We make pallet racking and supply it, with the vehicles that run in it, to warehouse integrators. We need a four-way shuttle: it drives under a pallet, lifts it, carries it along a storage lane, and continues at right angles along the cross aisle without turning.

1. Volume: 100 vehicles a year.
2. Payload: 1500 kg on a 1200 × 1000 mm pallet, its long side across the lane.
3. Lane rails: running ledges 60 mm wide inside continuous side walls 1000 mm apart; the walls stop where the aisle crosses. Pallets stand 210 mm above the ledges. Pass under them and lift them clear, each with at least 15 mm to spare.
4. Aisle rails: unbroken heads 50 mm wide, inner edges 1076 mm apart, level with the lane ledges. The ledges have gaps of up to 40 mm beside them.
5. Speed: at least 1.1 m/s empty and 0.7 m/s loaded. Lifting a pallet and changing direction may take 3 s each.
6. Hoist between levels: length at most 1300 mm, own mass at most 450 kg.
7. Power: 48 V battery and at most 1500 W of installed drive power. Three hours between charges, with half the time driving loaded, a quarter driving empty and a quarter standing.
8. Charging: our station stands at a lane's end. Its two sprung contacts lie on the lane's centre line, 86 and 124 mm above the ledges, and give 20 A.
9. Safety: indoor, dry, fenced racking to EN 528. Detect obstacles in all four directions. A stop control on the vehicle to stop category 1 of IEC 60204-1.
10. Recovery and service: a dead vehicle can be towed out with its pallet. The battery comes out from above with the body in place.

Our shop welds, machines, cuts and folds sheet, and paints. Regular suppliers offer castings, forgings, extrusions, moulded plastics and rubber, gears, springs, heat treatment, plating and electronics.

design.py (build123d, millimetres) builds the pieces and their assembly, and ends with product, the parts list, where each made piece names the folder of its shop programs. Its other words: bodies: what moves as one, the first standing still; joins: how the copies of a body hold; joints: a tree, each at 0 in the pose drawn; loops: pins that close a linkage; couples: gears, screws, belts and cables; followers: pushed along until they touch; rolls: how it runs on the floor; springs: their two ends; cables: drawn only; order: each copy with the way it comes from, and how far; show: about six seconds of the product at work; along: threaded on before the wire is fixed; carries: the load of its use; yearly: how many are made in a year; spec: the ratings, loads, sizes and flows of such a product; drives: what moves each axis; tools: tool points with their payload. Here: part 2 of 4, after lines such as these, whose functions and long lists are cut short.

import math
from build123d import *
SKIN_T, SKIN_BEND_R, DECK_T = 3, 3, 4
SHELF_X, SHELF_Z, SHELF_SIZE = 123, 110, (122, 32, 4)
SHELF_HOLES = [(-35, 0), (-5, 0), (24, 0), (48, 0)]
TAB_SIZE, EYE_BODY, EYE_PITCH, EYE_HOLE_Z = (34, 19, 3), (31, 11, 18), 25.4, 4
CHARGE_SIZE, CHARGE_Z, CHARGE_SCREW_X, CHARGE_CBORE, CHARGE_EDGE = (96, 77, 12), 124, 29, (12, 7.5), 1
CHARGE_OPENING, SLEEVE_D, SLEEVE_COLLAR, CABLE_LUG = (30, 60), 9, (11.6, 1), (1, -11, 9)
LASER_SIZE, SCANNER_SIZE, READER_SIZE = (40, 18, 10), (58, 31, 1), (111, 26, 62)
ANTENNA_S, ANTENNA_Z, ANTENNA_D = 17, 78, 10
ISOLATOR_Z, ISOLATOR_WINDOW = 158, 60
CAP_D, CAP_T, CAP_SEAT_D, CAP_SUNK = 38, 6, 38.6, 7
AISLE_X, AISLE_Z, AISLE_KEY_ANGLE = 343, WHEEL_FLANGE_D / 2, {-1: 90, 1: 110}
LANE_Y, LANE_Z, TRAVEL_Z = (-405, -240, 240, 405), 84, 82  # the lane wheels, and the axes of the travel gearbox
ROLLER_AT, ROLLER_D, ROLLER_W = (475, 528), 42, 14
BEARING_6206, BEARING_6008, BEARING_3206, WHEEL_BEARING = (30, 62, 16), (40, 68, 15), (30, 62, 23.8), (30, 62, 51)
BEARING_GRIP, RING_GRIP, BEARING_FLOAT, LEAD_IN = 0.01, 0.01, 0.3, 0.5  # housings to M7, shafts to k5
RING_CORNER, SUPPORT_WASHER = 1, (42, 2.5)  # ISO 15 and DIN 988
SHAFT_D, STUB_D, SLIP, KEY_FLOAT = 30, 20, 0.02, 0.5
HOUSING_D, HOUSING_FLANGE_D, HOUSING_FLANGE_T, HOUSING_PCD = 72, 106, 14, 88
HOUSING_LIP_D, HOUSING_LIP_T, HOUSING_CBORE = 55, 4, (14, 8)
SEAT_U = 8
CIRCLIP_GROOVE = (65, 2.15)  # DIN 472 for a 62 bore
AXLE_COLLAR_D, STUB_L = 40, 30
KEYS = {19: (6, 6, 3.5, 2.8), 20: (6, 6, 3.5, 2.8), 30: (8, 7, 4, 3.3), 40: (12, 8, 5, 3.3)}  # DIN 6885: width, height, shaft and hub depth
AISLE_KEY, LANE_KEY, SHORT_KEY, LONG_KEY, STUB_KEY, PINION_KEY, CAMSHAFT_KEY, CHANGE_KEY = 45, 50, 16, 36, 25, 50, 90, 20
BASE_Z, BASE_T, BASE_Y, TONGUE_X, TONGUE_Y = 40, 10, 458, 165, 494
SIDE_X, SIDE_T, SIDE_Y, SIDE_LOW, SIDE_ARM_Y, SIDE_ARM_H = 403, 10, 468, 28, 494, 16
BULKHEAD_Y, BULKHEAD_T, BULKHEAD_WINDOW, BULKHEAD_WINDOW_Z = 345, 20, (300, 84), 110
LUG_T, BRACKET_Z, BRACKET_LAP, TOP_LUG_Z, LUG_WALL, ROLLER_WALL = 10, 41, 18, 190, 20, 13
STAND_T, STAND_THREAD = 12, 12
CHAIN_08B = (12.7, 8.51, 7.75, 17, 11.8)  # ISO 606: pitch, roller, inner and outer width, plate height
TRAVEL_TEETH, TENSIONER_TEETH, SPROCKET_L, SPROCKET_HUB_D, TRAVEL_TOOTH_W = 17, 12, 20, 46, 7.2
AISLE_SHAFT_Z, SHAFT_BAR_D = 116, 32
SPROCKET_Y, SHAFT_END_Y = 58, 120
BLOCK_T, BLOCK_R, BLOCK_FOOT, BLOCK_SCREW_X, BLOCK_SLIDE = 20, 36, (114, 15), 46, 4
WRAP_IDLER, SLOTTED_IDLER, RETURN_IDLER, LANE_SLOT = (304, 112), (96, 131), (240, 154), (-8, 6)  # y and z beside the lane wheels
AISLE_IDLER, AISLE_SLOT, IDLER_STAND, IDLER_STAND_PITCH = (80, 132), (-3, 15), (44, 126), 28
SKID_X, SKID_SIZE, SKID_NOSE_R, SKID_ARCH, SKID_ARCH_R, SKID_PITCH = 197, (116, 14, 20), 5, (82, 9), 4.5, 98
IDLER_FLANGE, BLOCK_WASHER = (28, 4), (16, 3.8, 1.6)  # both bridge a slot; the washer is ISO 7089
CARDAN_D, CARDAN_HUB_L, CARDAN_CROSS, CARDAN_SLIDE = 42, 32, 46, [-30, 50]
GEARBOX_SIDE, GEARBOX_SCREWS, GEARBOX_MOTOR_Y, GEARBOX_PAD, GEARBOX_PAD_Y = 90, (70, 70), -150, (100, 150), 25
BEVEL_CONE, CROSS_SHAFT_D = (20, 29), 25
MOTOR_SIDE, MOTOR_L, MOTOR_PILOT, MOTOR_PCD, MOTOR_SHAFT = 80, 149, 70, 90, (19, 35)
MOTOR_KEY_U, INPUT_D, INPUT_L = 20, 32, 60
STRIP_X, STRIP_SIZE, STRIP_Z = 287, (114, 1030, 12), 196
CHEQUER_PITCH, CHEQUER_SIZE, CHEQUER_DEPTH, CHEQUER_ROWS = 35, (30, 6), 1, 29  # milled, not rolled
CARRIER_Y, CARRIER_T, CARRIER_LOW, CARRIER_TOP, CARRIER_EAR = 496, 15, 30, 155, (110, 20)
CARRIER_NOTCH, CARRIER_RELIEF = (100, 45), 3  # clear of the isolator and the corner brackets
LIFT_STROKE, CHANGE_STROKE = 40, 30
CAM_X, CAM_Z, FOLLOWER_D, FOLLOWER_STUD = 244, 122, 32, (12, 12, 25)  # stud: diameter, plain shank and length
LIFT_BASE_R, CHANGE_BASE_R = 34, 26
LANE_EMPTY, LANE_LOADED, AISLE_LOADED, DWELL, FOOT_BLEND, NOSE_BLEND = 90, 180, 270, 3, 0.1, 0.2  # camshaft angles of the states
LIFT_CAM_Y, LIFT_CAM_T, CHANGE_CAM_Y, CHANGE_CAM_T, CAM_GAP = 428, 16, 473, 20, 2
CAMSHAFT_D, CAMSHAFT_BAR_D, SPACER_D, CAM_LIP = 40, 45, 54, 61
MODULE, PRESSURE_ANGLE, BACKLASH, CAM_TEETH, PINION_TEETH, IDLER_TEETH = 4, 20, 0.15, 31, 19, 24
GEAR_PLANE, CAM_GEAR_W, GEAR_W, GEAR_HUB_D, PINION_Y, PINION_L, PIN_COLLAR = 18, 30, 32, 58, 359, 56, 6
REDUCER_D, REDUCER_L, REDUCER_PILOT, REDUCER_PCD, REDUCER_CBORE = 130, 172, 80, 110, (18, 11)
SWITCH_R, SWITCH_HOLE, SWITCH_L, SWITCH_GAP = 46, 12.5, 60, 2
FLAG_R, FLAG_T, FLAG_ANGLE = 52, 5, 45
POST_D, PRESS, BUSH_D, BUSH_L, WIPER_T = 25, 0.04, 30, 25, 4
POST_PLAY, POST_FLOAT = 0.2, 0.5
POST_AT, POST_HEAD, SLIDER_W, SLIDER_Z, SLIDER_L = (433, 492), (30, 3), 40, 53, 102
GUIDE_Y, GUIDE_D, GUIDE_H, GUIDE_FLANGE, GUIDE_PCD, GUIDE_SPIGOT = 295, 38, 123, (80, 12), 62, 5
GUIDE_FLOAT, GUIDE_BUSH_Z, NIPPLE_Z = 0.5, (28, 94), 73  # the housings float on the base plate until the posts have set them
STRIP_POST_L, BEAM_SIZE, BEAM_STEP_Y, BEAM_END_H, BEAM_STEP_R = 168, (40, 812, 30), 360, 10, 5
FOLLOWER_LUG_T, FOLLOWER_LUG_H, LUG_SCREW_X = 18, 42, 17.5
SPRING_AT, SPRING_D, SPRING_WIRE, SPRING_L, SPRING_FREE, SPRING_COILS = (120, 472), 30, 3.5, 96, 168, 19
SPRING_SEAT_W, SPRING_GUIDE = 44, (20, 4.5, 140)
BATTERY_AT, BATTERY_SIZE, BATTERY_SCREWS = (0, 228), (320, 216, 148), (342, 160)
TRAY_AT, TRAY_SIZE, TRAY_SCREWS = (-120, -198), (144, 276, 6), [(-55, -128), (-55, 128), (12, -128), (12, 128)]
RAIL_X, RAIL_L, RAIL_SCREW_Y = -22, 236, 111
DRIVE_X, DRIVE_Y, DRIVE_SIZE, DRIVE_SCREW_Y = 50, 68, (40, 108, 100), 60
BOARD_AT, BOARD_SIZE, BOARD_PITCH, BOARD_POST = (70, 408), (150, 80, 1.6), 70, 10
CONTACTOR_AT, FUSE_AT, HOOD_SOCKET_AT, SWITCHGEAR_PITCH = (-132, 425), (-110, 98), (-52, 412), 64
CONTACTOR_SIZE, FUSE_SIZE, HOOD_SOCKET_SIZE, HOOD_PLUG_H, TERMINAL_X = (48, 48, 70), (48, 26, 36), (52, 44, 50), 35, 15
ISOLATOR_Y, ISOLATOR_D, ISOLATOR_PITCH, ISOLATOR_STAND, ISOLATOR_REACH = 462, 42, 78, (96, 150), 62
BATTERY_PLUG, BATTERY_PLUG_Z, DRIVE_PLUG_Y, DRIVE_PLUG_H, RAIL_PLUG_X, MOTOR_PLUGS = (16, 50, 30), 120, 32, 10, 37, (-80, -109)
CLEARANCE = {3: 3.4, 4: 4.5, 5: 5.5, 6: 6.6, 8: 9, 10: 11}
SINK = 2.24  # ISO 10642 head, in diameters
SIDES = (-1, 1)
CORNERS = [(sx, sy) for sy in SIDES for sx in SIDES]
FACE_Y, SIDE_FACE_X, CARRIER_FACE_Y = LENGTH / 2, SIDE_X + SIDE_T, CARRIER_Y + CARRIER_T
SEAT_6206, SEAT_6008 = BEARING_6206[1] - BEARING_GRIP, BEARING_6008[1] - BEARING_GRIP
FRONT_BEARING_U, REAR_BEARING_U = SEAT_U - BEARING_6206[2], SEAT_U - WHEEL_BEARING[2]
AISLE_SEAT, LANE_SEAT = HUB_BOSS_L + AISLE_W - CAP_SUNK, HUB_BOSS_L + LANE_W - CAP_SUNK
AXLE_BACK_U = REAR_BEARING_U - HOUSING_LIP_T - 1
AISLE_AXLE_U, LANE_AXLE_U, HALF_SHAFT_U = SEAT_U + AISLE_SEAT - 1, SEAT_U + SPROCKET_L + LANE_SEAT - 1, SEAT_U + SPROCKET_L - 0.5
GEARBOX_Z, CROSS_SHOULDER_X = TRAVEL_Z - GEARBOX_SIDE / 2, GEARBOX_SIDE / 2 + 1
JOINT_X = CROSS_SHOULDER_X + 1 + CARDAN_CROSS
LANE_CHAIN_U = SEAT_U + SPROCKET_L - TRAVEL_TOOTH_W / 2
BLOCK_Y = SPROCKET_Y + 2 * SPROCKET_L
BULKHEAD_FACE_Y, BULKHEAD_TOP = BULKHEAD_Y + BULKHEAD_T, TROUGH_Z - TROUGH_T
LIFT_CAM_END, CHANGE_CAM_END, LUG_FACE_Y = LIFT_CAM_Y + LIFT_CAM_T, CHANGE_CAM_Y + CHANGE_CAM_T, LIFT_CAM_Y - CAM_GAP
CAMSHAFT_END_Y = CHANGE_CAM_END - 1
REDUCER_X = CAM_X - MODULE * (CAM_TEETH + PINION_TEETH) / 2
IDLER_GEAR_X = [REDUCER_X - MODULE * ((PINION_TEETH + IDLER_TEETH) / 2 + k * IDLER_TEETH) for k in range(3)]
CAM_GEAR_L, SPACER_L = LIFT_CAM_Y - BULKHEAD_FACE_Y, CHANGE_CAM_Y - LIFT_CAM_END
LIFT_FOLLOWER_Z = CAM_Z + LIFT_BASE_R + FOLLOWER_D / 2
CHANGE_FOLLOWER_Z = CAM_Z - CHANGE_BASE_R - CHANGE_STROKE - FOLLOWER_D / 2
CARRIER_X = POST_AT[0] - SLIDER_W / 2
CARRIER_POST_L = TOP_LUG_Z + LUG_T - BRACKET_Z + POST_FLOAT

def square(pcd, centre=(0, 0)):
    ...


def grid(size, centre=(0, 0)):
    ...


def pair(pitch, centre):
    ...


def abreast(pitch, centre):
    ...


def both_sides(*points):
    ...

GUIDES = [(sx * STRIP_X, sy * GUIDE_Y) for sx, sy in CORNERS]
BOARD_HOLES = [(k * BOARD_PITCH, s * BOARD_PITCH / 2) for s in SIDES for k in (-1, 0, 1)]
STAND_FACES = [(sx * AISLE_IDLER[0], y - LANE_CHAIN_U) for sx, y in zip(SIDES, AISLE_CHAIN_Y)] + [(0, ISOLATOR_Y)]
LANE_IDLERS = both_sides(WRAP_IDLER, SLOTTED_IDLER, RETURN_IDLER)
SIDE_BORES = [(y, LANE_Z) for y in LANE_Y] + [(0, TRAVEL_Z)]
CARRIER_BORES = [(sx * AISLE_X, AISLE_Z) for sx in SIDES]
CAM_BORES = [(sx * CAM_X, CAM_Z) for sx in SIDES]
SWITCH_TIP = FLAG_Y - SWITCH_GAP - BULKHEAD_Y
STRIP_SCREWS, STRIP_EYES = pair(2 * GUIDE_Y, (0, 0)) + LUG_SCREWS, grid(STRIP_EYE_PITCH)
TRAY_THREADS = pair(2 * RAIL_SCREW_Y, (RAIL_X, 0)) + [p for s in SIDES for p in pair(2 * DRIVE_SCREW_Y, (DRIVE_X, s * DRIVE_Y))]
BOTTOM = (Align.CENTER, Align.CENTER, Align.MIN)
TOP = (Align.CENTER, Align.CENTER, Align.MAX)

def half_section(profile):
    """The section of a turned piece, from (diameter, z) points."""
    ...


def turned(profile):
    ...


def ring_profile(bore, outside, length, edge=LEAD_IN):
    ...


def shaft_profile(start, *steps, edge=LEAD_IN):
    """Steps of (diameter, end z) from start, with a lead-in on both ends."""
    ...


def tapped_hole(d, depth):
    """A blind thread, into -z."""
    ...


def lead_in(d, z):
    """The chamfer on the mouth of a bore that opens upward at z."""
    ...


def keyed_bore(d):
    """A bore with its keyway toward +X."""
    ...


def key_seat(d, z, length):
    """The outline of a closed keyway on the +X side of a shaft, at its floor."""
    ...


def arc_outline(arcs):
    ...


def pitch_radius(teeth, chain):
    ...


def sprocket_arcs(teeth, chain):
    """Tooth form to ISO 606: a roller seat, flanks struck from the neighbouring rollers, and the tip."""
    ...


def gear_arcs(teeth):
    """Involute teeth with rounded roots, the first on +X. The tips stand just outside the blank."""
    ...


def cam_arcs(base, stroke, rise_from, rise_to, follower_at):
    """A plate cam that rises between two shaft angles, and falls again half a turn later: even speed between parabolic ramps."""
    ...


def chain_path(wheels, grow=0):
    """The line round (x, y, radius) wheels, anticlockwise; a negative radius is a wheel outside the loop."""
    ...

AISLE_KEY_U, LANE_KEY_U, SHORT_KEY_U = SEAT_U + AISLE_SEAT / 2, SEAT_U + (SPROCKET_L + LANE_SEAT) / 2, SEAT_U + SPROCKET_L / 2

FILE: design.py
HALF_SHAFT_BACK, WASHER_U = JOINT_X + CARDAN_CROSS + 1 - SIDE_FACE_X, FRONT_BEARING_U - SUPPORT_WASHER[1]
STUB_KEY_U, INNER_KEY_U, CROSS_KEY_X = AXLE_BACK_U - STUB_L / 2, HALF_SHAFT_BACK - STUB_L / 2, CROSS_SHOULDER_X + STUB_L / 2
CAMSHAFT_KEY_Y, CHANGE_KEY_Y, BEARING_Y = BULKHEAD_FACE_Y + 1 + CAMSHAFT_KEY / 2, CHANGE_CAM_END - (CHANGE_KEY + KEY_FLOAT) / 2, BULKHEAD_FACE_Y - BEARING_6008[2]
THREAD_DEPTH, OPEN_KEYWAY = 18, 32
SEAT_D, CAM_SEAT_D = SHAFT_D + RING_GRIP, CAMSHAFT_D + RING_GRIP
AXLE_MIDDLE = [(AXLE_COLLAR_D, REAR_BEARING_U), (SEAT_D, SEAT_U)]
AISLE_AXLE = (shaft_profile(AXLE_BACK_U - STUB_L, (STUB_D - SLIP, AXLE_BACK_U), *AXLE_MIDDLE, (SHAFT_D - SLIP, AISLE_AXLE_U)), [(SHAFT_D, AISLE_KEY_U, AISLE_KEY), (STUB_D, STUB_KEY_U, STUB_KEY)], [AISLE_AXLE_U])
LANE_AXLE = (shaft_profile(REAR_BEARING_U - HOUSING_LIP_T, *AXLE_MIDDLE, (SHAFT_D - SLIP, LANE_AXLE_U)), [(SHAFT_D, LANE_KEY_U, LANE_KEY)], [LANE_AXLE_U])
HALF_SHAFT = (
    shaft_profile(HALF_SHAFT_BACK - STUB_L, (STUB_D - SLIP, HALF_SHAFT_BACK), (SHAFT_BAR_D, WASHER_U), (SEAT_D, SEAT_U), (SHAFT_D - SLIP, HALF_SHAFT_U)),
    [(SHAFT_D, SHORT_KEY_U, SHORT_KEY), (STUB_D, INNER_KEY_U, STUB_KEY)],
    [HALF_SHAFT_U],
)
AISLE_SHAFT = (
    shaft_profile(-SHAFT_END_Y - STUB_L, (STUB_D - SLIP, -SHAFT_END_Y), (SEAT_D, SUPPORT_WASHER[1] - BLOCK_Y), (SHAFT_BAR_D, SPROCKET_Y), (SEAT_D, SHAFT_END_Y), (STUB_D - SLIP, SHAFT_END_Y + STUB_L)),
    [(SHAFT_D, SPROCKET_Y + SPROCKET_L, LONG_KEY), *[(STUB_D, s * (SHAFT_END_Y + STUB_L / 2), STUB_KEY) for s in SIDES]],
    [],
)
CAMSHAFT = (
    shaft_profile(-CAMSHAFT_END_Y, (SHAFT_D - SLIP, 0.5 - CHANGE_CAM_Y), (CAMSHAFT_D - SLIP, -BULKHEAD_FACE_Y), (CAM_SEAT_D, -BEARING_Y), (CAMSHAFT_BAR_D, BEARING_Y), (CAM_SEAT_D, BULKHEAD_FACE_Y), (CAMSHAFT_D - SLIP, CHANGE_CAM_Y - 0.5), (SHAFT_D - SLIP, CAMSHAFT_END_Y)),
    [seat for s in SIDES for seat in ((CAMSHAFT_D, s * CAMSHAFT_KEY_Y, CAMSHAFT_KEY), (SHAFT_D, s * (CHANGE_CAM_Y - KEY_FLOAT + (OPEN_KEYWAY - KEYS[SHAFT_D][0]) / 2), OPEN_KEYWAY))],
    [-CAMSHAFT_END_Y, CAMSHAFT_END_Y],
)
PIN_ENDS = [0.5 - BULKHEAD_T, PIN_COLLAR + BEARING_3206[2] - 0.5]
IDLER_PIN = (shaft_profile(PIN_ENDS[0], (SHAFT_D - SLIP, 0), (AXLE_COLLAR_D, PIN_COLLAR), (SEAT_D, PIN_ENDS[1])), [], PIN_ENDS)
STRIP_POST = (shaft_profile(-STRIP_POST_L, (POST_D - POST_PLAY, -BEAM_SIZE[2]), (POST_D + PRESS, 0), edge=1), [], [0])
CARRIER_POST = (shaft_profile(-CARRIER_POST_L, (POST_D - POST_PLAY, 0), POST_HEAD, edge=1), [], [-CARRIER_POST_L])


def shaft(profile, keyways, tapped):
    with BuildPart() as piece:
        revolve(half_section(profile))
        for d, z, length in keyways:
            extrude(key_seat(d, z, length), d / 2, mode=Mode.SUBTRACT)
        for z in tapped:
            with Locations(Location((0, 0, z), (180 if z == profile[0][1] else 0, 0, 0))):
                add(tapped_hole(8, THREAD_DEPTH), mode=Mode.SUBTRACT)
    return piece.part


def make_aisle_axle():
    return shaft(*AISLE_AXLE)


def make_lane_axle():
    return shaft(*LANE_AXLE)


def make_half_shaft():
    return shaft(*HALF_SHAFT)


def make_aisle_shaft():
    return shaft(*AISLE_SHAFT)


def make_camshaft():
    return shaft(*CAMSHAFT)


def make_idler_pin():
    return shaft(*IDLER_PIN)


def make_strip_post():
    return shaft(*STRIP_POST)


def make_carrier_post():
    return shaft(*CARRIER_POST)


def sprocket_profile(rim):
    back = SPROCKET_L - TRAVEL_TOOTH_W
    return [(SHAFT_D + 1, 0), (SPROCKET_HUB_D, 0), (SPROCKET_HUB_D, back), (rim, back), (rim, SPROCKET_L), (SHAFT_D + 1, SPROCKET_L), (SHAFT_D, SPROCKET_L - 0.5), (SHAFT_D, 0.5)]


def make_travel_sprocket():
    with BuildPart() as wheel:
        extrude(Pos(0, 0, SPROCKET_L - TRAVEL_TOOTH_W / 2) * arc_outline(sprocket_arcs(TRAVEL_TEETH, CHAIN_08B)), TRAVEL_TOOTH_W / 2, both=True)
        Hole(SPROCKET_HUB_D / 2)
        revolve(half_section(sprocket_profile(SPROCKET_HUB_D + 4)))
        extrude(keyed_bore(SHAFT_D), SPROCKET_L, mode=Mode.SUBTRACT)
    return wheel.part


# Each keyed gear: teeth, length, middle and width of the teeth. Three idlers lie between pinion and left gear, so the camshafts turn against each other.
CAM_GEAR = (CAM_TEETH, CAM_GEAR_L, GEAR_PLANE, CAM_GEAR_W)
LIFT_PINION = (PINION_TEETH, PINION_L, BULKHEAD_FACE_Y + GEAR_PLANE - PINION_Y, GEAR_W)
IDLER_LIP = PIN_COLLAR + GEAR_W / 2 - GEAR_PLANE


def gear_profile(teeth, length, middle, width):
    bore, hub, tip, back, front = CAMSHAFT_D, GEAR_HUB_D, MODULE * (teeth + 2), middle - width / 2, middle + width / 2
    return [(bore + 1, 0), (hub, 0), (hub, back), (tip, back), (tip, front), (hub, front), (hub, length), (bore + 1, length), (bore, length - 0.5), (bore, 0.5)]


def idler_profile():
    tip, bore, end, (groove, wide) = MODULE * (IDLER_TEETH + 2), SEAT_6206, IDLER_LIP + BEARING_3206[2], CIRCLIP_GROOVE
    inside = [(bore + 1, GEAR_W), (bore, GEAR_W - 0.5), (bore, end + wide), (groove, end + wide), (groove, end), (bore, end), (bore, IDLER_LIP), (HOUSING_LIP_D, IDLER_LIP), (HOUSING_LIP_D, 0.5), (HOUSING_LIP_D + 1, 0)]
    return [(tip - 1, 0), (tip, 0.5), (tip, GEAR_W - 0.5), (tip - 1, GEAR_W), *inside]


def gear(teeth, profile, keyed=True):
    length = max(z for _, z in profile)
    with BuildPart() as wheel:
        revolve(half_section(profile))
        extrude(arc_outline(gear_arcs(teeth)), length, dir=(0, 0, 1), mode=Mode.INTERSECT)
        if keyed:
            extrude(keyed_bore(CAMSHAFT_D), length, mode=Mode.SUBTRACT)
    return wheel.part


def make_cam_gear():
    return gear(CAM_TEETH, gear_profile(*CAM_GEAR))


def make_lift_pinion():
    return gear(PINION_TEETH, gear_profile(*LIFT_PINION))


def make_idler_gear():
    return gear(IDLER_TEETH, idler_profile(), keyed=False)


# Each spacer: bore, outside and length. The shaft's key passes through it.
AISLE_SPACER = (SHAFT_D, SPROCKET_HUB_D, SPROCKET_L)
CAM_SPACER = (CAMSHAFT_D, SPACER_D, SPACER_L)


def spacer(bore, outside, length):
    with BuildPart() as ring:
        revolve(half_section(ring_profile(bore, outside, length)))
        extrude(keyed_bore(bore), length, mode=Mode.SUBTRACT)
    return ring.part


def make_aisle_spacer():
    return spacer(*AISLE_SPACER)


def make_cam_spacer():
    return spacer(*CAM_SPACER)


def block_outline():
    centre = AISLE_SHAFT_Z - BASE_Z
    with BuildSketch() as block:
        Rectangle(*BLOCK_FOOT, align=(Align.CENTER, Align.MIN))
        Rectangle(2 * BLOCK_R, centre, align=(Align.CENTER, Align.MIN))
        with Locations((0, centre)):
            Circle(BLOCK_R)
    return block.sketch


def make_shaft_block():
    with BuildPart() as block:
        extrude(block_outline(), BLOCK_T)
        with Locations((0, AISLE_SHAFT_Z - BASE_Z, BLOCK_T)):
            CounterBoreHole(HOUSING_LIP_D / 2, SEAT_6206 / 2, BEARING_6206[2])
            add(lead_in(SEAT_6206, 0), mode=Mode.SUBTRACT)
        with BuildSketch(Plane.XZ):
            with Locations(*[(s * BLOCK_SCREW_X, BLOCK_T / 2) for s in SIDES]):
                SlotCenterToCenter(BLOCK_SLIDE, CLEARANCE[8])
        extrude(amount=-BLOCK_FOOT[1], mode=Mode.SUBTRACT)
    return block.part


def skid_outline():
    with BuildSketch() as skid:
        Rectangle(*SKID_SIZE[:2], align=(Align.CENTER, Align.MIN))
        fillet(skid.vertices().group_by(Axis.Y)[-1], SKID_NOSE_R)
        RectangleRounded(SKID_ARCH[0], 2 * SKID_ARCH[1], SKID_ARCH_R, mode=Mode.SUBTRACT)
    return skid.sketch


SKID_THREADS = [(*p, SKID_SIZE[2] / 2) for p in abreast(SKID_PITCH, (0, 0))]


def make_chain_skid():
    """Carries an aisle chain's lower run when it is slack, and bridges the leads that cross under it."""
    with BuildPart() as skid:
        extrude(skid_outline(), SKID_SIZE[2])
        with Locations(*[Location(p, (90, 0, 0)) for p in SKID_THREADS]):
            Hole(5 / 2)
    return skid.part


# Lift and wheel change
def lift_cam_outline():
    return arc_outline(cam_arcs(LIFT_BASE_R, LIFT_STROKE, LANE_EMPTY, LANE_LOADED, 0))


def change_cam_outline():
    return arc_outline(cam_arcs(CHANGE_BASE_R, CHANGE_STROKE, LANE_LOADED, AISLE_LOADED, 180))


def plate_cam(outline, bore, t):
    with BuildPart() as cam:
        extrude(outline, t, dir=(0, 0, 1))
        Hole(bore / 2)
        chamfer([e for e in cam.edges() if e.is_closed], LEAD_IN)
        extrude(keyed_bore(bore), t, mode=Mode.SUBTRACT)
    return cam.part


def make_lift_cam():
    return plate_cam(lift_cam_outline(), CAMSHAFT_D, LIFT_CAM_T)


def make_change_cam():
    return plate_cam(change_cam_outline(), SHAFT_D, CHANGE_CAM_T)


def make_cam_flag():
    """A half disc for an inductive switch. The camshafts turn against each other, so the two switches tell all four states."""
    w, _, _, depth = KEYS[CAMSHAFT_D]
    play = 0.4
    with BuildPart() as flag:
        with BuildSketch():
            Circle(FLAG_R)
            Rectangle(FLAG_R, 2 * FLAG_R, FLAG_ANGLE, align=(Align.MAX, Align.CENTER), mode=Mode.SUBTRACT)
            Circle(SPACER_D / 2 + 2)
            fillet(vertices(), 3)
            Circle((CAMSHAFT_D + play) / 2, mode=Mode.SUBTRACT)
            Rectangle(CAMSHAFT_D / 2 + depth + play, w + play, align=(Align.MIN, Align.CENTER), mode=Mode.SUBTRACT)
        extrude(amount=FLAG_T)
    return flag.part


def carrier_outline():
    with BuildSketch() as plate:
        with Locations((0, CARRIER_LOW)):
            Rectangle(2 * CARRIER_X, CARRIER_TOP - CARRIER_LOW, align=(Align.CENTER, Align.MIN))
        with Locations(*[(sx * AISLE_X, CARRIER_EAR[1]) for sx in SIDES]):
            RectangleRounded(CARRIER_EAR[0], 2 * (CARRIER_LOW - CARRIER_EAR[1]) + 20, 8, align=(Align.CENTER, Align.MIN))
        with Locations(*both_sides((CARRIER_X, CARRIER_LOW))):
            Rectangle(2 * CARRIER_RELIEF, 2 * (SLIDER_Z - CARRIER_LOW), mode=Mode.SUBTRACT)
        with Locations((0, CARRIER_TOP)):
            RectangleRounded(CARRIER_NOTCH[0], 2 * CARRIER_NOTCH[1], 15, mode=Mode.SUBTRACT)
        with Locations(*[(x, z - CHANGE_STROKE / 2) for x, z in CAM_BORES]):  # room for the camshafts' caps
            SlotCenterToCenter(CHANGE_STROKE, CAP_D + 4, rotation=90, mode=Mode.SUBTRACT)
    return plate.sketch


def make_carrier_plate():
    with BuildPart() as plate:
        extrude(carrier_outline(), CARRIER_T)
        with Locations(*CARRIER_BORES):
            Hole(HOUSING_D / 2)
            add(lead_in(HOUSING_D, CARRIER_T), mode=Mode.SUBTRACT)
            with Locations(*square(HOUSING_PCD)):
                Hole(8 / 2)
        with Locations(*[(sx * CAM_X, CHANGE_FOLLOWER_Z) for sx in SIDES]):
            Hole(12 / 2)
    return plate.part


def make_slider():
    with BuildPart() as block:
        Box(SLIDER_W, SLIDER_W, SLIDER_L, align=BOTTOM)
        Hole(BUSH_D / 2)
        chamfer(block.edges().filter_by(GeomType.CIRCLE), LEAD_IN)
        with Locations(Location((SLIDER_W / 2, 0, SLIDER_L / 2), (0, 90, 0))):
            Hole(6 / 2, SLIDER_W / 2)
    return block.part


def make_spring_seat():
    with BuildPart() as seat:
        with BuildSketch():
            with Locations((0, SPRING_AT[1] - CARRIER_Y)):
                Rectangle(SPRING_SEAT_W, CARRIER_Y - SPRING_AT[1] + SPRING_SEAT_W / 2, align=(Align.CENTER, Align.MIN))
            fillet(vertices().group_by(Axis.Y)[-1], 10)
            Circle(SPRING_GUIDE[0] / 2 + 1, mode=Mode.SUBTRACT)
        extrude(amount=LUG_T)
    return seat.part


def tube(outside, wall, length):
    with BuildPart() as piece:
        Cylinder(outside / 2, length, align=BOTTOM)
        Hole(outside / 2 - wall)
    return piece.part


def make_return_spring():
    # A coil spring with closed ends, drawn as the tube that its coils fill
    return tube(SPRING_D, SPRING_WIRE, SPRING_L)


def make_spring_guide():
    return tube(*SPRING_GUIDE)


BUSH_PROFILE = ring_profile(POST_D, BUSH_D + PRESS, BUSH_L)
GREASE_ROOM = [(BUSH_D, GUIDE_BUSH_Z[1]), (POST_D + 2, GUIDE_BUSH_Z[1]), (POST_D + 2, GUIDE_BUSH_Z[0] + BUSH_L), (BUSH_D, GUIDE_BUSH_Z[0] + BUSH_L)]
GUIDE_PROFILE = [(GUIDE_D - 2, -GUIDE_SPIGOT), (GUIDE_D, 1 - GUIDE_SPIGOT), (GUIDE_D, 0), (GUIDE_FLANGE[0], 0), GUIDE_FLANGE, (GUIDE_D, GUIDE_FLANGE[1]), (GUIDE_D, GUIDE_H - 1), (GUIDE_D - 2, GUIDE_H)]
GUIDE_PROFILE += [(BUSH_D + 1, GUIDE_H), (BUSH_D, GUIDE_H - 0.5), *GREASE_ROOM, (BUSH_D, GUIDE_BUSH_Z[0]), (BUSH_D + 1, GUIDE_BUSH_Z[0] - 1), (BUSH_D + 1, -GUIDE_SPIGOT)]


def make_guide_bush():
    return turned(BUSH_PROFILE)


def make_guide_housing():
    with BuildPart() as housing:
        revolve(half_section(GUIDE_PROFILE))
        with Locations(*square(GUIDE_PCD)):
            Hole(8 / 2)
        with Locations(Location((GUIDE_D / 2, 0, NIPPLE_Z), (0, 90, 0))):
            Hole(6 / 2, GUIDE_D / 2)
    return housing.part


def chequers():
    """Place and angle of each dent of the tread pattern, clear of the screw heads."""
    dents = [(i * CHEQUER_PITCH, (j - CHEQUER_ROWS // 2) * CHEQUER_PITCH, 45 if (i + j) % 2 else -45) for j in range(CHEQUER_ROWS) for i in (-1, 0, 1)]
    return [dent for dent in dents if min(math.dist(dent[:2], p) for p in STRIP_SCREWS + STRIP_EYES) > 22]


def strip_outline():
    with BuildSketch() as strip:
        RectangleRounded(*STRIP_SIZE[:2], 5)
    return strip.sketch


def make_lifting_strip():
    top = STRIP_SIZE[2]
    with BuildPart() as strip:
        extrude(strip_outline(), top)
        with BuildSketch(Plane.XY.offset(top)):
            with Locations(*[Location((x, y), angle) for x, y, angle in chequers()]):
                SlotOverall(*CHEQUER_SIZE)
        extrude(amount=-CHEQUER_DEPTH, mode=Mode.SUBTRACT)
        with Locations(*[(*p, top) for p in STRIP_SCREWS]):
            CounterSinkHole(CLEARANCE[8] / 2, SINK * 8 / 2, counter_sink_angle=90)
        with Locations(*STRIP_EYES):
            Hole(8 / 2)
    return strip.part


def make_lift_beam():
    """Welded under its strip from lug to lug, so that the two bend as one tee; the ends are stepped over the gears. Its free face lies at z = 0."""
    width, length, height = BEAM_SIZE
    with BuildPart() as beam:
        Box(*BEAM_SIZE, align=TOP)
        with BuildSketch(Plane.YZ):
            with Locations(*both_sides((length / 2, 0))):
                RectangleRounded(length - 2 * BEAM_STEP_Y, 2 * (height - BEAM_END_H), BEAM_STEP_R)
        extrude(amount=width / 2, both=True, mode=Mode.SUBTRACT)
        with GridLocations(0, 2 * GUIDE_Y, 1, 2):
            Hole(POST_D / 2)
            add(lead_in(POST_D, 0), mode=Mode.SUBTRACT)
    return beam.part


LUG_FOLLOWER = (CAM_X - STRIP_X, LIFT_FOLLOWER_Z - STRIP_Z)


def follower_lug_outline():
    inner, outer = LUG_FOLLOWER[0] - 14, LUG_SCREW_X + 14
    with BuildSketch() as lug:
        Polygon((inner, 0), (inner, -FOLLOWER_LUG_H), (-LUG_SCREW_X, -FOLLOWER_LUG_H), (outer, -FOLLOWER_LUG_H + 14), (outer, 0), align=None)
        fillet([v for v in lug.vertices() if v.Y < -1], 6)
    return lug.sketch


def make_follower_lug():
    with BuildPart() as lug:
        extrude(follower_lug_outline(), FOLLOWER_LUG_T)
        with Locations(LUG_FOLLOWER):
            Hole(12 / 2)
        with Locations(*[Location((s * LUG_SCREW_X, 0, FOLLOWER_LUG_T / 2), (-90, 0, 0)) for s in SIDES]):
            add(tapped_hole(8, THREAD_DEPTH), mode=Mode.SUBTRACT)
    return lug.part


# Electrical mountings
def tray_outline():
    with BuildSketch() as tray:
        RectangleRounded(*TRAY_SIZE[:2], 6)
        with Locations(*TRAY_SCREWS):
            Circle(CLEARANCE[6] / 2, mode=Mode.SUBTRACT)
    return tray.sketch


def make_electrical_tray():
    with BuildPart() as tray:
        extrude(tray_outline(), TRAY_SIZE[2])
        with Locations(*TRAY_THREADS):
            Hole(4 / 2)
    return tray.part


def make_interface_board():
    with BuildPart() as board:
        Box(*BOARD_SIZE, align=BOTTOM)
        with Locations(*BOARD_HOLES):
            Hole(3.2 / 2)
    return board.part


# Bought parts
def screw(kind, d, length):
    """ISO 4762 cap, ISO 7380 button, ISO 10642 countersunk and ISO 4026 set screws."""
    key, cap = {3: (2.5, 5.5), 4: (3, 7), 5: (4, 8.5), 6: (5, 10), 8: (6, 13), 10: (8, 16)}[d]
    button = 14 if d == 8 else 1.9 * d
    head = {
        "ISO4762": [(d, 0), (cap, 0), (cap, 0.9 * d), (cap - 0.2 * d, d), (0, d)],
        "ISO7380": [(d, 0), (button, 0), (button, 0.08 * d), (1.5 * d, 0.34 * d), (0.8 * d, 0.55 * d), (0, 0.55 * d)],
        "ISO10642": [(d, -(SINK - 1) * d / 2), (SINK * d, 0), (0, 0)],
        "ISO4026": [(d, 0), (0, 0)],
    }[kind]
    with BuildPart() as part:
        revolve(half_section([(0, -length), (0.85 * d, -length), (d, 0.075 * d - length), *head]))
        with BuildSketch(Plane.XY.offset(head[-1][1])):
            RegularPolygon((key if kind == "ISO4762" else 0.6 * d) / 2, 6, major_radius=False)
        extrude(amount=-0.4 * d, mode=Mode.SUBTRACT)
    return part.part


def nut(d, flats, height):
    with BuildPart() as part:
        with BuildSketch():
            RegularPolygon(flats / 2, 6, major_radius=False)
            Circle(d / 2, mode=Mode.SUBTRACT)
        extrude(amount=height)
    return part.part


def inner_ring(bore, outside, width):
    lip = bore + 0.32 * (outside - bore)
    return turned([(bore + 2 * RING_CORNER, 0), (lip, 0), (lip, width), (bore + 2 * RING_CORNER, width), (bore, width - RING_CORNER), (bore, RING_CORNER)])


def outer_ring(bore, outside, width):
    """With its balls or rollers and two seals, which lie below the faces."""
    lip, seal = bore + 0.32 * (outside - bore) + 0.1, outside - 0.32 * (outside - bore)
    return turned([(lip, 0.5), (seal, 0.5), (seal, 0), (outside - 2 * RING_CORNER, 0), (outside, RING_CORNER), (outside, width - RING_CORNER), (outside - 2 * RING_CORNER, width), (seal, width), (seal, width - 0.5), (lip, width - 0.5)])


def make_circlip():
    with BuildPart() as clip:
        with BuildSketch():
            Circle(CIRCLIP_GROOVE[0] / 2)
            with Locations((1, 0)):
                Circle(27.5, mode=Mode.SUBTRACT)
            with Locations((27.5, 0)):
                Rectangle(14, 16, mode=Mode.SUBTRACT)
        extrude(amount=2)
    return clip.part


def key(d, length):
    """In its shaft's coordinates."""
    with BuildPart() as part:
        extrude(key_seat(d, 0, length), KEYS[d][1])
    return part.part


def make_change_key():
    """Square ends, so that it bears over the cam's whole width."""
    w, height, depth, _ = KEYS[SHAFT_D]
    with BuildPart() as part:
        with Locations((SHAFT_D / 2 - depth + height / 2, 0, 0)):
            Box(height, w, CHANGE_KEY)
    return part.part


def roller_chain(wheels, chain):
    # Rollers go all round and every link is jointed; drawn as one band, with rollers in the free runs only
    pitch, roller, inner, outer, height = chain
    path = chain_path(wheels)
    links = 2 * round(path.length / pitch / 2)
    pins = [path.position_at(k / links) for k in range(links)]
    free = [p for p in pins if all(math.dist((p.X, p.Y), w[:2]) > abs(w[2]) + roller for w in wheels)]
    with BuildPart() as loop:
        with BuildSketch(Plane.XY.offset(inner / 2)) as plates:
            add(Face(chain_path(wheels, 0.38 * height), [chain_path(wheels, -0.38 * height)]))
            with Locations(*pins):
                Circle(height / 2)
        extrude(amount=(outer - inner) / 2 - 1, dir=(0, 0, 1))
        mirror(about=Plane.XY)
        with Locations(*free):
            Cylinder(roller / 2, inner)
    return loop.part


TRAVEL_R, IDLER_R = pitch_radius(TRAVEL_TEETH, CHAIN_08B), pitch_radius(TENSIONER_TEETH, CHAIN_08B)
# A lane chain runs under its five sprockets and over the idlers between them, which gives each 120 degrees at least, and returns overhead.
LANE_WHEELS = sorted([(*p, TRAVEL_R) for p in SIDE_BORES] + [(*p, -IDLER_R) for p in both_sides(WRAP_IDLER, SLOTTED_IDLER)]) + [(*p, IDLER_R) for p in both_sides(RETURN_IDLER)[::-1]]
AISLE_WHEELS = [(0, TRAVEL_Z, TRAVEL_R), (AISLE_X, AISLE_SHAFT_Z, TRAVEL_R), (*AISLE_IDLER, IDLER_R)]


# A roller on a stud: thread, its length, shoulder, its length, roller diameter and width.
FOLLOWER, IDLER, GUIDE_ROLLER = (FOLLOWER_STUD[0], FOLLOWER_STUD[2], 21, 1, FOLLOWER_D, 14), (10, 25, 18, LANE_CHAIN_U - 8, 32, 16), (10, LUG_T, 18, 1, ROLLER_D, ROLLER_W)


def roller_stud(thread, length, shoulder, high, d, width):
    top = high + width
    with BuildPart() as stud:
        revolve(half_section([(0, -length), (thread, -length), (thread, 0), (shoulder, 0), (shoulder, high - 0.1), (14, high - 0.1), (14, top - 2), (shoulder, top - 2), (shoulder, top), (0, top)]))
        with BuildSketch(Plane.XY.offset(top)):
            RegularPolygon(3, 6, major_radius=False)
        extrude(amount=-5, mode=Mode.SUBTRACT)
    return stud.part


def roller_ring(thread, length, shoulder, high, d, width):
    top = high + width
    return turned([(14.06, high), (d - 1, high), (d, high + 0.5), (d, top - 0.5), (d - 1, top), (shoulder + 0.4, top), (shoulder + 0.4, top - 2.1), (14.06, top - 2.1)])


def make_tensioner_stud():
    with BuildPart() as stud:
        add(roller_stud(*IDLER))
        Cylinder(IDLER_FLANGE[0] / 2, IDLER_FLANGE[1], align=BOTTOM)
    return stud.part


def make_tensioner_roller():
    with BuildPart() as wheel:
        extrude(Pos(0, 0, LANE_CHAIN_U) * arc_outline(sprocket_arcs(TENSIONER_TEETH, CHAIN_08B)), TRAVEL_TOOTH_W / 2, both=True)
        Hole(IDLER[4] / 2 - 1)
        add(roller_ring(*IDLER))
    return wheel.part


def make_grease_nipple():
    with BuildPart() as nipple:
        add(nut(1, 7, 3))
        revolve(half_section([(0, -4.5), (6, -4.5), (6, 0), (4.8, 3), (4.8, 6), (6.5, 7.5), (4.5, 10), (0, 10)]))
    return nipple.part


def fork(throat):
    """Two ears on a pin along X at the origin, reaching to -z."""
    with BuildPart() as ears:
        with BuildSketch(Plane.YZ):
            Circle(8)
            Rectangle(16, throat, align=(Align.CENTER, Align.MAX))
            Circle(4.53, mode=Mode.SUBTRACT)
        extrude(amount=19, both=True)
        Box(24.2, 20, 2 * throat + 2, mode=Mode.SUBTRACT)
    return ears.part


THROAT = CARDAN_CROSS - CARDAN_HUB_L


def make_cardan_hub():
    """The cross lies at the origin, the bore opens toward -z."""
    with BuildPart() as hub:
        with Locations((0, 0, -CARDAN_CROSS)):
            Cylinder(CARDAN_D / 2, CARDAN_HUB_L, align=BOTTOM)
        add(fork(THROAT))
        extrude(Pos(0, 0, -CARDAN_CROSS) * keyed_bore(STUB_D), STUB_L, mode=Mode.SUBTRACT)
        with Locations(Location((CARDAN_D / 2, 0, STUB_L / 2 - 1 - CARDAN_CROSS), (0, 90, 0))):
            Cylinder(6 / 2, CARDAN_D / 2, align=TOP, mode=Mode.SUBTRACT)
    return hub.part


def make_cardan_cross():
    with BuildPart() as cross:
        Box(13, 13, 12)
        for turn in ((0, 90, 0), (90, 0, 0)):
            Cylinder(4.5, 38, rotation=turn)
            Cylinder(5.5, 24, rotation=turn)
    return cross.part


def cardan_half(outer):
    """The tube and the sliding shaft of the telescope, from their crosses toward -z."""
    with BuildPart() as half:
        add(fork(THROAT))
        with Locations((0, 0, -THROAT)):
            Cylinder(CARDAN_D / 2, 10, align=TOP)
            if outer:
                Cylinder(16, 160, align=TOP)
        with BuildSketch(Plane.XY.offset(-THROAT - (40 if outer else 10))):
            RegularPolygon(10.04 if outer else 10, 6, major_radius=False)
        extrude(amount=-140, mode=Mode.SUBTRACT if outer else Mode.ADD)
    return half.part

def make_motor_stator():
    """80 frame with brake and encoder; the flange face lies at z = 0."""
    with BuildPart() as motor:
        with BuildSketch():
            RectangleRounded(MOTOR_SIDE, MOTOR_SIDE, 6)
            with Locations(*square(MOTOR_PCD)):
                Circle(CLEARANCE[6] / 2, mode=Mode.SUBTRACT)
        extrude(amount=-10)
        with BuildSketch(Plane.XY.offset(-10)):
            Rectangle(MOTOR_SIDE, MOTOR_SIDE)
            with GridLocations(MOTOR_SIDE, MOTOR_SIDE, 2, 2):
                RectangleRounded(30, 30, 6, mode=Mode.SUBTRACT)
        extrude(amount=35 - MOTOR_L)
        with Locations((0, 0, 25 - MOTOR_L)):
            Cylinder(36, 25, align=TOP)
        Cylinder(MOTOR_PILOT / 2, 3, align=BOTTOM)
        with Locations(*[(0, MOTOR_SIDE / 2 + 5, u) for u in MOTOR_PLUGS]):
            Box(24, 10, 22)
        revolve(half_section([(0, 3), (20.06, 3), (20.06, -18), (44, -18), (44, -92), (20.06, -92), (20.06, -130), (0, -130)]), mode=Mode.SUBTRACT)
    return motor.part


def make_motor_rotor():
    return shaft(shaft_profile(-129, (20, -91.9), (42, -18.1), (20, 4), MOTOR_SHAFT), [(MOTOR_SHAFT[0], MOTOR_KEY_U, STUB_KEY)], [])


def motor_adapter(side):
    """The input flange of a reducer; the motor's face lies at z = 0, the reducer toward +z."""
    with BuildPart() as flange:
        with BuildSketch():
            RectangleRounded(side, side, 6)
        extrude(amount=30)
        Cylinder(MOTOR_PILOT / 2, 4, align=BOTTOM, mode=Mode.SUBTRACT)
        with Locations(*square(MOTOR_PCD)):
            Cylinder(6 / 2, 14, align=BOTTOM, mode=Mode.SUBTRACT)
    return flange.part


def make_reducer_input():
    with BuildPart() as sleeve:
        revolve(half_section(shaft_profile(5, (INPUT_D, INPUT_L))))
        extrude(keyed_bore(MOTOR_SHAFT[0]), MOTOR_SHAFT[1] + 0.1, mode=Mode.SUBTRACT)
    return sleeve.part


def make_lift_reducer():
    """From the motor's face at z = 0 to the mounting face."""
    with BuildPart() as case:
        add(motor_adapter(MOTOR_SIDE + 10))
        with Locations((0, 0, 30)):
            Cylinder(REDUCER_D / 2, REDUCER_L - 30, align=BOTTOM)
        with Locations((0, 0, REDUCER_L)):
            Cylinder(REDUCER_PILOT / 2 - 0.02, 12, align=BOTTOM)
            with Locations(*square(REDUCER_PCD)):
                Cylinder(10 / 2, 20, align=TOP, mode=Mode.SUBTRACT)
        revolve(half_section([(0, 0), (INPUT_D + 0.06, 0), (INPUT_D + 0.06, INPUT_L + 0.4), (100.2, INPUT_L + 0.4), (100.2, 130.1), (50.06, 130.1), (50.06, REDUCER_L + 12), (0, REDUCER_L + 12)]), mode=Mode.SUBTRACT)
    return case.part


PINION_U = REDUCER_L + PINION_Y - BULKHEAD_Y
LIFT_OUTPUT_U = PINION_U + PINION_L - 0.5


def make_lift_output():
    return shaft(shaft_profile(INPUT_L + 0.5, (100, 130), (50, PINION_U), (CAMSHAFT_D - SLIP, LIFT_OUTPUT_U)), [(CAMSHAFT_D, PINION_U + PINION_L / 2, PINION_KEY)], [LIFT_OUTPUT_U])


def make_travel_reducer():
    """A cube of three mitre gears, whose axes meet at the origin; the planetary stages and the motor come from -y."""
    motor_face, half, room = Plane((0, GEARBOX_MOTOR_Y, 0), x_dir=(0, 0, 1), z_dir=(0, 1, 0)), GEARBOX_SIDE / 2, BEVEL_CONE[1] + 1
    with BuildPart() as case:
        Box(GEARBOX_SIDE, GEARBOX_SIDE, GEARBOX_SIDE)
        chamfer(case.edges().filter_by(Axis.Z), 3)
        with Locations(motor_face):
            add(motor_adapter(MOTOR_SIDE))
        with BuildSketch(motor_face.offset(30)):
            Circle(MOTOR_SIDE / 2 - 0.5)
        extrude(amount=-GEARBOX_MOTOR_Y - 30 - half)
        with BuildSketch(Plane.XZ.offset(-half)):
            Circle(36)
        extrude(amount=half + 6 - SPROCKET_Y)
        bore = [(0, 0), (INPUT_D + 0.06, 0), (INPUT_D + 0.06, INPUT_L + 0.4), (66.2, INPUT_L + 0.4), (66.2, 95.1), (36.06, 95.1), (36.06, TRAVEL_SEAT_U), (0, TRAVEL_SEAT_U)]
        revolve(motor_face * half_section(bore), Axis(motor_face.origin, motor_face.z_dir), mode=Mode.SUBTRACT)
        Box(2 * room, 2 * room, 2 * room, mode=Mode.SUBTRACT)
        Cylinder(CROSS_SHAFT_D / 2 + 0.03, GEARBOX_SIDE, rotation=(0, 90, 0), mode=Mode.SUBTRACT)
        with Locations(*[(*p, -half) for p in grid(GEARBOX_SCREWS)]):
            Cylinder(8 / 2, 16, align=BOTTOM, mode=Mode.SUBTRACT)
    return case.part


TRAVEL_SEAT_U = SPROCKET_Y - GEARBOX_MOTOR_Y
TRAVEL_OUTPUT_U = TRAVEL_SEAT_U + 2 * SPROCKET_L - 0.5


def with_mitre_gear(piece, apex, way):
    # The gear is drawn as its pitch cone
    with BuildPart() as geared:
        add(piece)
        revolve(half_section([(0, apex + way * BEVEL_CONE[0]), *[(2 * u - 1, apex + way * u) for u in BEVEL_CONE], (0, apex + way * BEVEL_CONE[1])]))
    return geared.part


def make_travel_carrier():
    return with_mitre_gear(turned(shaft_profile(INPUT_L + 0.5, (66, 95), (36, -GEARBOX_MOTOR_Y - BEVEL_CONE[0]))), -GEARBOX_MOTOR_Y, -1)


def make_travel_output():
    profile = shaft_profile(BEVEL_CONE[0] - GEARBOX_MOTOR_Y, (36, TRAVEL_SEAT_U), (SHAFT_D - SLIP, TRAVEL_OUTPUT_U))
    return with_mitre_gear(shaft(profile, [(SHAFT_D, TRAVEL_SEAT_U + SPROCKET_L, LONG_KEY)], [TRAVEL_OUTPUT_U]), -GEARBOX_MOTOR_Y, 1)


def make_cross_output():
    end = CROSS_SHOULDER_X + STUB_L
    profile = shaft_profile(-end, (STUB_D - SLIP, -CROSS_SHOULDER_X), (CROSS_SHAFT_D, CROSS_SHOULDER_X), (STUB_D - SLIP, end))
    return with_mitre_gear(shaft(profile, [(STUB_D, s * CROSS_KEY_X, STUB_KEY) for s in SIDES], []), 0, 1)


def footed_unit(size, foot, holes, d, corner=3):
    """A housing on a foot plate with screw holes, standing on z = 0."""
    with BuildPart() as unit:
        Box(*size, align=BOTTOM)
        fillet(unit.edges().filter_by(Axis.Z), corner)
        Box(*foot, align=BOTTOM)
        with Locations(*holes):
            Hole(CLEARANCE[d] / 2)
    return unit.part


def make_battery():
    with BuildPart() as battery:
        add(footed_unit(BATTERY_SIZE, (BATTERY_SCREWS[0] + 20, BATTERY_SIZE[1] - 20, 4), grid(BATTERY_SCREWS), 8, 8))
        with Locations(*[(s * 110, 0, BATTERY_SIZE[2]) for s in SIDES]):
            Box(44, 110, 22, align=TOP, mode=Mode.SUBTRACT)
            Box(12, 110, 6, align=TOP)
        with Locations((-(BATTERY_SIZE[0] + BATTERY_PLUG[0]) / 2, 0, BATTERY_PLUG_Z)):
            Box(*BATTERY_PLUG)
    return battery.part


def make_servo_drive():
    with BuildPart() as drive:
        add(footed_unit(DRIVE_SIZE, (DRIVE_SIZE[0], 2 * DRIVE_SCREW_Y + 12, 3), pair(2 * DRIVE_SCREW_Y, (0, 0)), 4))
        with Locations((0, 0, DRIVE_SIZE[2])):
            with GridLocations(0, DRIVE_PLUG_Y, 1, 3):
                Box(16, 26, DRIVE_PLUG_H, align=BOTTOM)
        with Locations((DRIVE_SIZE[0] / 2, 0, 50)):
            with GridLocations(0, 10, 1, 9):
                Box(10, 5, 80, mode=Mode.SUBTRACT)
    return drive.part


def footed_box(size):
    return footed_unit(size, (SWITCHGEAR_PITCH + 12, size[1] - 8, 4), abreast(SWITCHGEAR_PITCH, (0, 0)), 5, 5)


def switchgear(size):
    """With two booted terminal posts on top."""
    with BuildPart() as unit:
        add(footed_box(size))
        with Locations(*[(s * TERMINAL_X, 0, size[2]) for s in SIDES]):
            Cylinder(4, 10, align=BOTTOM)
    return unit.part


def make_hood_socket():
    with BuildPart() as socket:
        add(footed_box(HOOD_SOCKET_SIZE))
        with Locations((0, 0, HOOD_SOCKET_SIZE[2])):
            Box(HOOD_SOCKET_SIZE[0] - 10, HOOD_SOCKET_SIZE[1] - 10, 12, align=TOP, mode=Mode.SUBTRACT)
    return socket.part


def make_hood_plug():
    width, depth, _ = HOOD_SOCKET_SIZE
    with BuildPart() as plug:
        Box(width, depth, HOOD_PLUG_H, align=BOTTOM)
        fillet(plug.edges().filter_by(Axis.Z), 5)
        Box(width - 10.1, depth - 10.1, 11, align=TOP)
    return plug.part


def make_isolator():
    """Its flange lies on z = 0. The terminals are shut in behind the stand, and the handle turns before a shield."""
    with BuildPart() as switch:
        revolve(half_section([(0, -34), (ISOLATOR_D, -34), (ISOLATOR_D, 4), (30, 10), (30, ISOLATOR_REACH - 2), (ISOLATOR_WINDOW + 4, ISOLATOR_REACH - 2), (ISOLATOR_WINDOW + 4, ISOLATOR_REACH), (0, ISOLATOR_REACH)]))
        with BuildSketch():
            RectangleRounded(ISOLATOR_PITCH + 14, ISOLATOR_D + 8, 6)
            with Locations(*abreast(ISOLATOR_PITCH, (0, 0))):
                Circle(CLEARANCE[5] / 2, mode=Mode.SUBTRACT)
        extrude(amount=4)
        with BuildSketch(Plane.XY.offset(ISOLATOR_REACH)):
            SlotOverall(44, 10, rotation=90)
        extrude(amount=20)
    return switch.part


RAIL_TOP, RAIL_BRIM, RAIL_WEB = 7.5, 35, 27  # EN 60715


def make_mounting_rail():
    with BuildPart() as rail:
        Box(RAIL_WEB, RAIL_L, RAIL_TOP, align=BOTTOM)
        with Locations((0, 0, RAIL_TOP)):
            Box(RAIL_BRIM, RAIL_L, 1, align=TOP)
            Box(RAIL_WEB - 2, RAIL_L, RAIL_TOP - 1, align=TOP, mode=Mode.SUBTRACT)
        with Locations(*pair(2 * RAIL_SCREW_Y, (0, 0))):
            Hole(CLEARANCE[4] / 2)
    return rail.part


def rail_unit(width, height):
    """Clips round the rail's brims, whose top lies at z = 0."""
    with BuildPart() as unit:
        with Locations((0, 0, -4)):
            Box(90, width, height - 16, align=BOTTOM)
            Box(56, width, height + 4, align=BOTTOM)
        Box(RAIL_BRIM, width, 1, align=TOP, mode=Mode.SUBTRACT)
        Box(RAIL_BRIM - 1.2, width, 4, align=TOP, mode=Mode.SUBTRACT)
        with Locations(*[(s * RAIL_PLUG_X, 0, height - 20) for s in SIDES]):
            Box(10, width - 4, 8, align=BOTTOM)
    return unit.part


def make_photo_eye():
    """Looks along +z."""
    with BuildPart() as eye:
        Box(*EYE_BODY, align=BOTTOM)
        with Locations(*[Location((s * EYE_PITCH / 2, 0, EYE_HOLE_Z), (90, 0, 0)) for s in SIDES]):
            Hole(3.2 / 2)
    return eye.part


def shelf_sensor(width, height, foot):
    """Stands on z = 0 and looks along -y through a sunk lens."""
    with BuildPart() as sensor:
        Box(40, 20, foot + 1, align=BOTTOM)
        with Locations((0, 0, foot)):
            Box(width, 26, height, align=BOTTOM)
        with Locations((0, -13, foot + height / 2)):
            Box(width - 10, 2, height - 10, mode=Mode.SUBTRACT)
        with GridLocations(SHELF_HOLES[1][0] - SHELF_HOLES[0][0], 0, 2, 1):
            Cylinder(4 / 2, 9, align=BOTTOM, mode=Mode.SUBTRACT)
    return sensor.part


def make_code_reader():
    """Hangs under its shelf, in the shelf's coordinates, and looks down."""
    with BuildPart() as reader:
        with Locations((0, 0, -8)):
            Box(*READER_SIZE, align=TOP)
        with Locations((36, 0, 0)):
            Box(39, 26, 8, align=TOP)
        with Locations((0, 0, -70)):
            Box(80, 18, 2, mode=Mode.SUBTRACT)
        with Locations(*SHELF_HOLES[2:]):
            Cylinder(4 / 2, 9, align=TOP, mode=Mode.SUBTRACT)
    return reader.part


def make_antenna():
    """Its thread passes the panel along -z; the whip stands along +Y."""
    with BuildPart() as antenna:
        revolve(half_section(shaft_profile(-11, (ANTENNA_D, 0), (27, 2), (14, 12))))
        whip = half_section([(0, -26), (14, -26), (17, -22), (17, 8), (14, 12), (12, 94), (9, 97), (0, 97)])
        revolve(Location((0, 0, 12), (-90, 0, 0)) * whip, Axis((0, 0, 12), (0, 1, 0)))
    return antenna.part


def panel_unit(*head):
    """For a 22 mm cut-out, whose outer face lies at z = 0."""
    return turned([(0, -30), (22, -30), (22, 0), (30, 0), (30, 5), *head])


def make_stop_button():
    return panel_unit((20, 5), (20, 9), (38, 9), (38, 13), (28, 15.5), (0, 16))


def make_reset_button():
    return panel_unit((28, 9), (23, 9), (23, 8), (0, 8))


def make_signal_lamp():
    return panel_unit((28, 5), (26, 13), (18, 15), (0, 15))


def make_rescue_socket():
    return panel_unit((26, 5), (26, 12), (0, 12))


def make_cam_switch():
    return turned(shaft_profile(SWITCH_TIP - SWITCH_L, (12, SWITCH_TIP)))


def grommet(hole, wall):
    """Its lips lie on both faces of the wall, which stands on z = 0."""
    return turned([(hole - 4, -2), (hole + 4, -2), (hole + 4, 0), (hole, 0), (hole, wall), (hole + 2, wall), (hole, wall + 2), (hole - 4, wall + 2)])


def make_block_sleeve():
    """Takes the screw's force past the plastic."""
    neck, (collar, t) = CHARGE_SIZE[2] - CHARGE_CBORE[1], SLEEVE_COLLAR
    return turned([(CLEARANCE[6], 0), (SLEEVE_D, 0), (SLEEVE_D, neck), (collar, neck), (collar, neck + t), (CLEARANCE[6], neck + t)])


def make_cable_lug():
    t, x, barrel = CABLE_LUG
    with BuildPart() as lug:
        with BuildSketch():
            with Locations((x / 2, 0)):
                SlotCenterToCenter(abs(x), 10)
            Circle(5.3 / 2, mode=Mode.SUBTRACT)
        extrude(amount=t)
        with Locations((x, 0)):
            Cylinder(3, barrel, align=BOTTOM)
    return lug.part


def make_board_post():
    with BuildPart() as post:
        add(nut(3, 5.5, BOARD_POST))
        Cylinder(3 / 2, 2, align=BOTTOM)
        Cylinder(3 / 2, 6, align=TOP)
    return post.part


# Places
X, Y, Z = Vector(1, 0, 0), Vector(0, 1, 0), Vector(0, 0, 1)


def at(origin, z=Z, x=None):
    return Plane(origin, x_dir=x if x is not None else Y if abs(Vector(z).X) > 0.9 else X, z_dir=z).location


def up(u):
    return Pos(0, 0, u)


def on(place, points, u):
    return [place * Pos(x, y, u) for x, y in points]


def key_way(sx):
    return X.rotate(Axis.Y, -AISLE_KEY_ANGLE[sx])


def cardan_ends(sx, sy):
    return Vector(sx * AISLE_X, sy * (SHAFT_END_Y + 1 + CARDAN_CROSS), AISLE_SHAFT_Z), Vector(sx * AISLE_X, sy * (CARRIER_FACE_Y + AXLE_BACK_U - 1 - CARDAN_CROSS), AISLE_Z)


def cardan_axes(sx, sy):
    """The way of the telescope, and of the pins in its forks."""
    inner, outer = cardan_ends(sx, sy)
    way = (outer - inner).normalized()
    return way, way.cross(key_way(sx)).normalized()


HALVES = [Rot(0, 0, 180), Location()]  # left, right
ENDS = [Location(), Rot(0, 0, 180)]  # front, rear
FLIP = Rot(180, 0, 0)
FLOOR = up(BASE_Z)
LANES = [(sx, y) for sx in SIDES for y in LANE_Y]
UNDERSIDE = up(BASE_Z - BASE_T)
SIDE_PLATES = [half * at((SIDE_X, 0, 0), X) for half in HALVES]
STANDS = [at((*p, BASE_Z), -Y) for p in STAND_FACES]
AISLE_STATIONS = [at((sx * AISLE_X, sy * CARRIER_FACE_Y, AISLE_Z), sy * Y, Z) for sx, sy in CORNERS]
AISLE_AXLES = [at((sx * AISLE_X, sy * CARRIER_FACE_Y, AISLE_Z), sy * Y, key_way(sx)) for sx, sy in CORNERS]
LANE_STATIONS = [at((sx * SIDE_FACE_X, y, LANE_Z), sx * X, Z) for sx, y in LANES]
DRIVE_STATIONS = [at((sx * SIDE_FACE_X, 0, TRAVEL_Z), sx * X, Z) for sx in SIDES]
WHEEL_STATIONS = AISLE_STATIONS + LANE_STATIONS
HUBS = [p * up(SEAT_U) for p in AISLE_AXLES] + [p * up(SEAT_U + SPROCKET_L) for p in LANE_STATIONS]
AISLE_SHAFTS = [at((sx * AISLE_X, 0, AISLE_SHAFT_Z), Y, key_way(sx)) for sx in SIDES]
BLOCKS = [at((sx * AISLE_X, sy * (BLOCK_Y + BLOCK_T), BASE_Z), -sy * Y, sy * X) for sx, sy in CORNERS]
WHEEL_BEARINGS = [p * up(REAR_BEARING_U) for p in WHEEL_STATIONS]
SHAFT_BEARINGS = [p * up(FRONT_BEARING_U) for p in DRIVE_STATIONS] + [at((sx * AISLE_X, sy * BLOCK_Y, AISLE_SHAFT_Z), sy * Y) for sx, sy in CORNERS]
# The right camshaft is the left one turned round. On each, the rising cam pushes inward, against the moment of the strip beside it.
CAMSHAFTS = [half * at((CAM_X, 0, CAM_Z), -Y, Z) for half in HALVES]
CAM_ENDS = [at((sx * CAM_X, 0, CAM_Z), sy * Y, Z) for sx, sy in CORNERS]
PINS = [at((x, -BULKHEAD_FACE_Y, CAM_Z), -Y, X.rotate(Axis.Y, 90 / IDLER_TEETH)) for x in IDLER_GEAR_X]
PIN_SEAT = PIN_COLLAR + BEARING_3206[2]
TRAVEL_AXIS, LIFT_AXIS = at((0, GEARBOX_MOTOR_Y, TRAVEL_Z), Y, Z), at((REDUCER_X, REDUCER_L - BULKHEAD_Y, CAM_Z), -Y, -Z)
CROSS_AXIS = at((0, 0, TRAVEL_Z), X, Y)
MOTORS = [TRAVEL_AXIS * Rot(0, 0, -90), LIFT_AXIS * Rot(0, 0, 180)]
CAPS = [p * up(seat) for p, seat in zip(HUBS, 4 * [AISLE_SEAT] + 8 * [LANE_SEAT])] + [p * up(SEAT_U + SPROCKET_L) for p in DRIVE_STATIONS] + [p * up(CHANGE_CAM_END) for p in CAM_ENDS]
CAPS += [TRAVEL_AXIS * up(TRAVEL_SEAT_U + 2 * SPROCKET_L)] + [at((sx * POST_AT[0], sy * POST_AT[1], BRACKET_Z - POST_FLOAT), -Z) for sx, sy in CORNERS]
CAPS += [p * up(PIN_SEAT) for p in PINS] + [p * up(-BULKHEAD_T) * FLIP for p in PINS]
PINION_CAP = LIFT_AXIS * up(PINION_U + PINION_L)
JOINT_HUBS = [at((sx * JOINT_X, 0, TRAVEL_Z), way * sx * X, keyway) for sx in SIDES for way, keyway in ((1, Y), (-1, Z))]
CARDAN_HUBS = [at(end, way * sy * Y, key_way(sx)) for sx, sy in CORNERS for end, way in zip(cardan_ends(sx, sy), (1, -1))]
STRIPS = [half * Pos(STRIP_X, 0, STRIP_Z) for half in HALVES]
FOLLOWERS = [at((sx * CAM_X, sy * CARRIER_Y, CHANGE_FOLLOWER_Z), -sy * Y) for sx, sy in CORNERS] + [at((sx * CAM_X, sy * LUG_FACE_Y, LIFT_FOLLOWER_Z), sy * Y) for sx, sy in CORNERS]
IDLER_STUDS = [at((sx * SIDE_FACE_X, *p), sx * X) for sx in SIDES for p in LANE_IDLERS] + [at((*p, AISLE_IDLER[1]), Y) for p in STAND_FACES[:2]]
IDLER_BACKS = [p * up(-t) * FLIP for p, t in zip(IDLER_STUDS, 2 * len(LANE_IDLERS) * [SIDE_T] + 2 * [STAND_T])]
GUIDE_ROLLERS = [at((sx * ROLLER_AT[0], sy * ROLLER_AT[1], BRACKET_Z), -Z) for sx, sy in CORNERS]
POSTS = [(sx * POST_AT[0], sy * POST_AT[1]) for sx, sy in CORNERS]
SLIDERS = [at((*p, SLIDER_Z), Z, sx * X) for p, (sx, sy) in zip(POSTS, CORNERS)]
GUIDE_HOUSINGS = [at((*p, BASE_Z), Z, -sy * Y) for p, (sx, sy) in zip(GUIDES, CORNERS)]
BULKHEADS = [end * at((0, -BULKHEAD_Y, 0), -Y) for end in ENDS]
SHELVES = [end * at((sx * SHELF_X, SKIN_T + SHELF_SIZE[1] / 2 - FACE_Y, SHELF_Z - SHELF_SIZE[2] / 2), Z, sx * X) for end in ENDS for sx in SIDES]
SHELF_SENSORS = [end * Pos(sx * (SHELF_X + (SHELF_HOLES[0][0] + SHELF_HOLES[1][0]) / 2), SKIN_T + SHELF_SIZE[1] / 2 - FACE_Y, SHELF_Z) for end in ENDS for sx in SIDES]
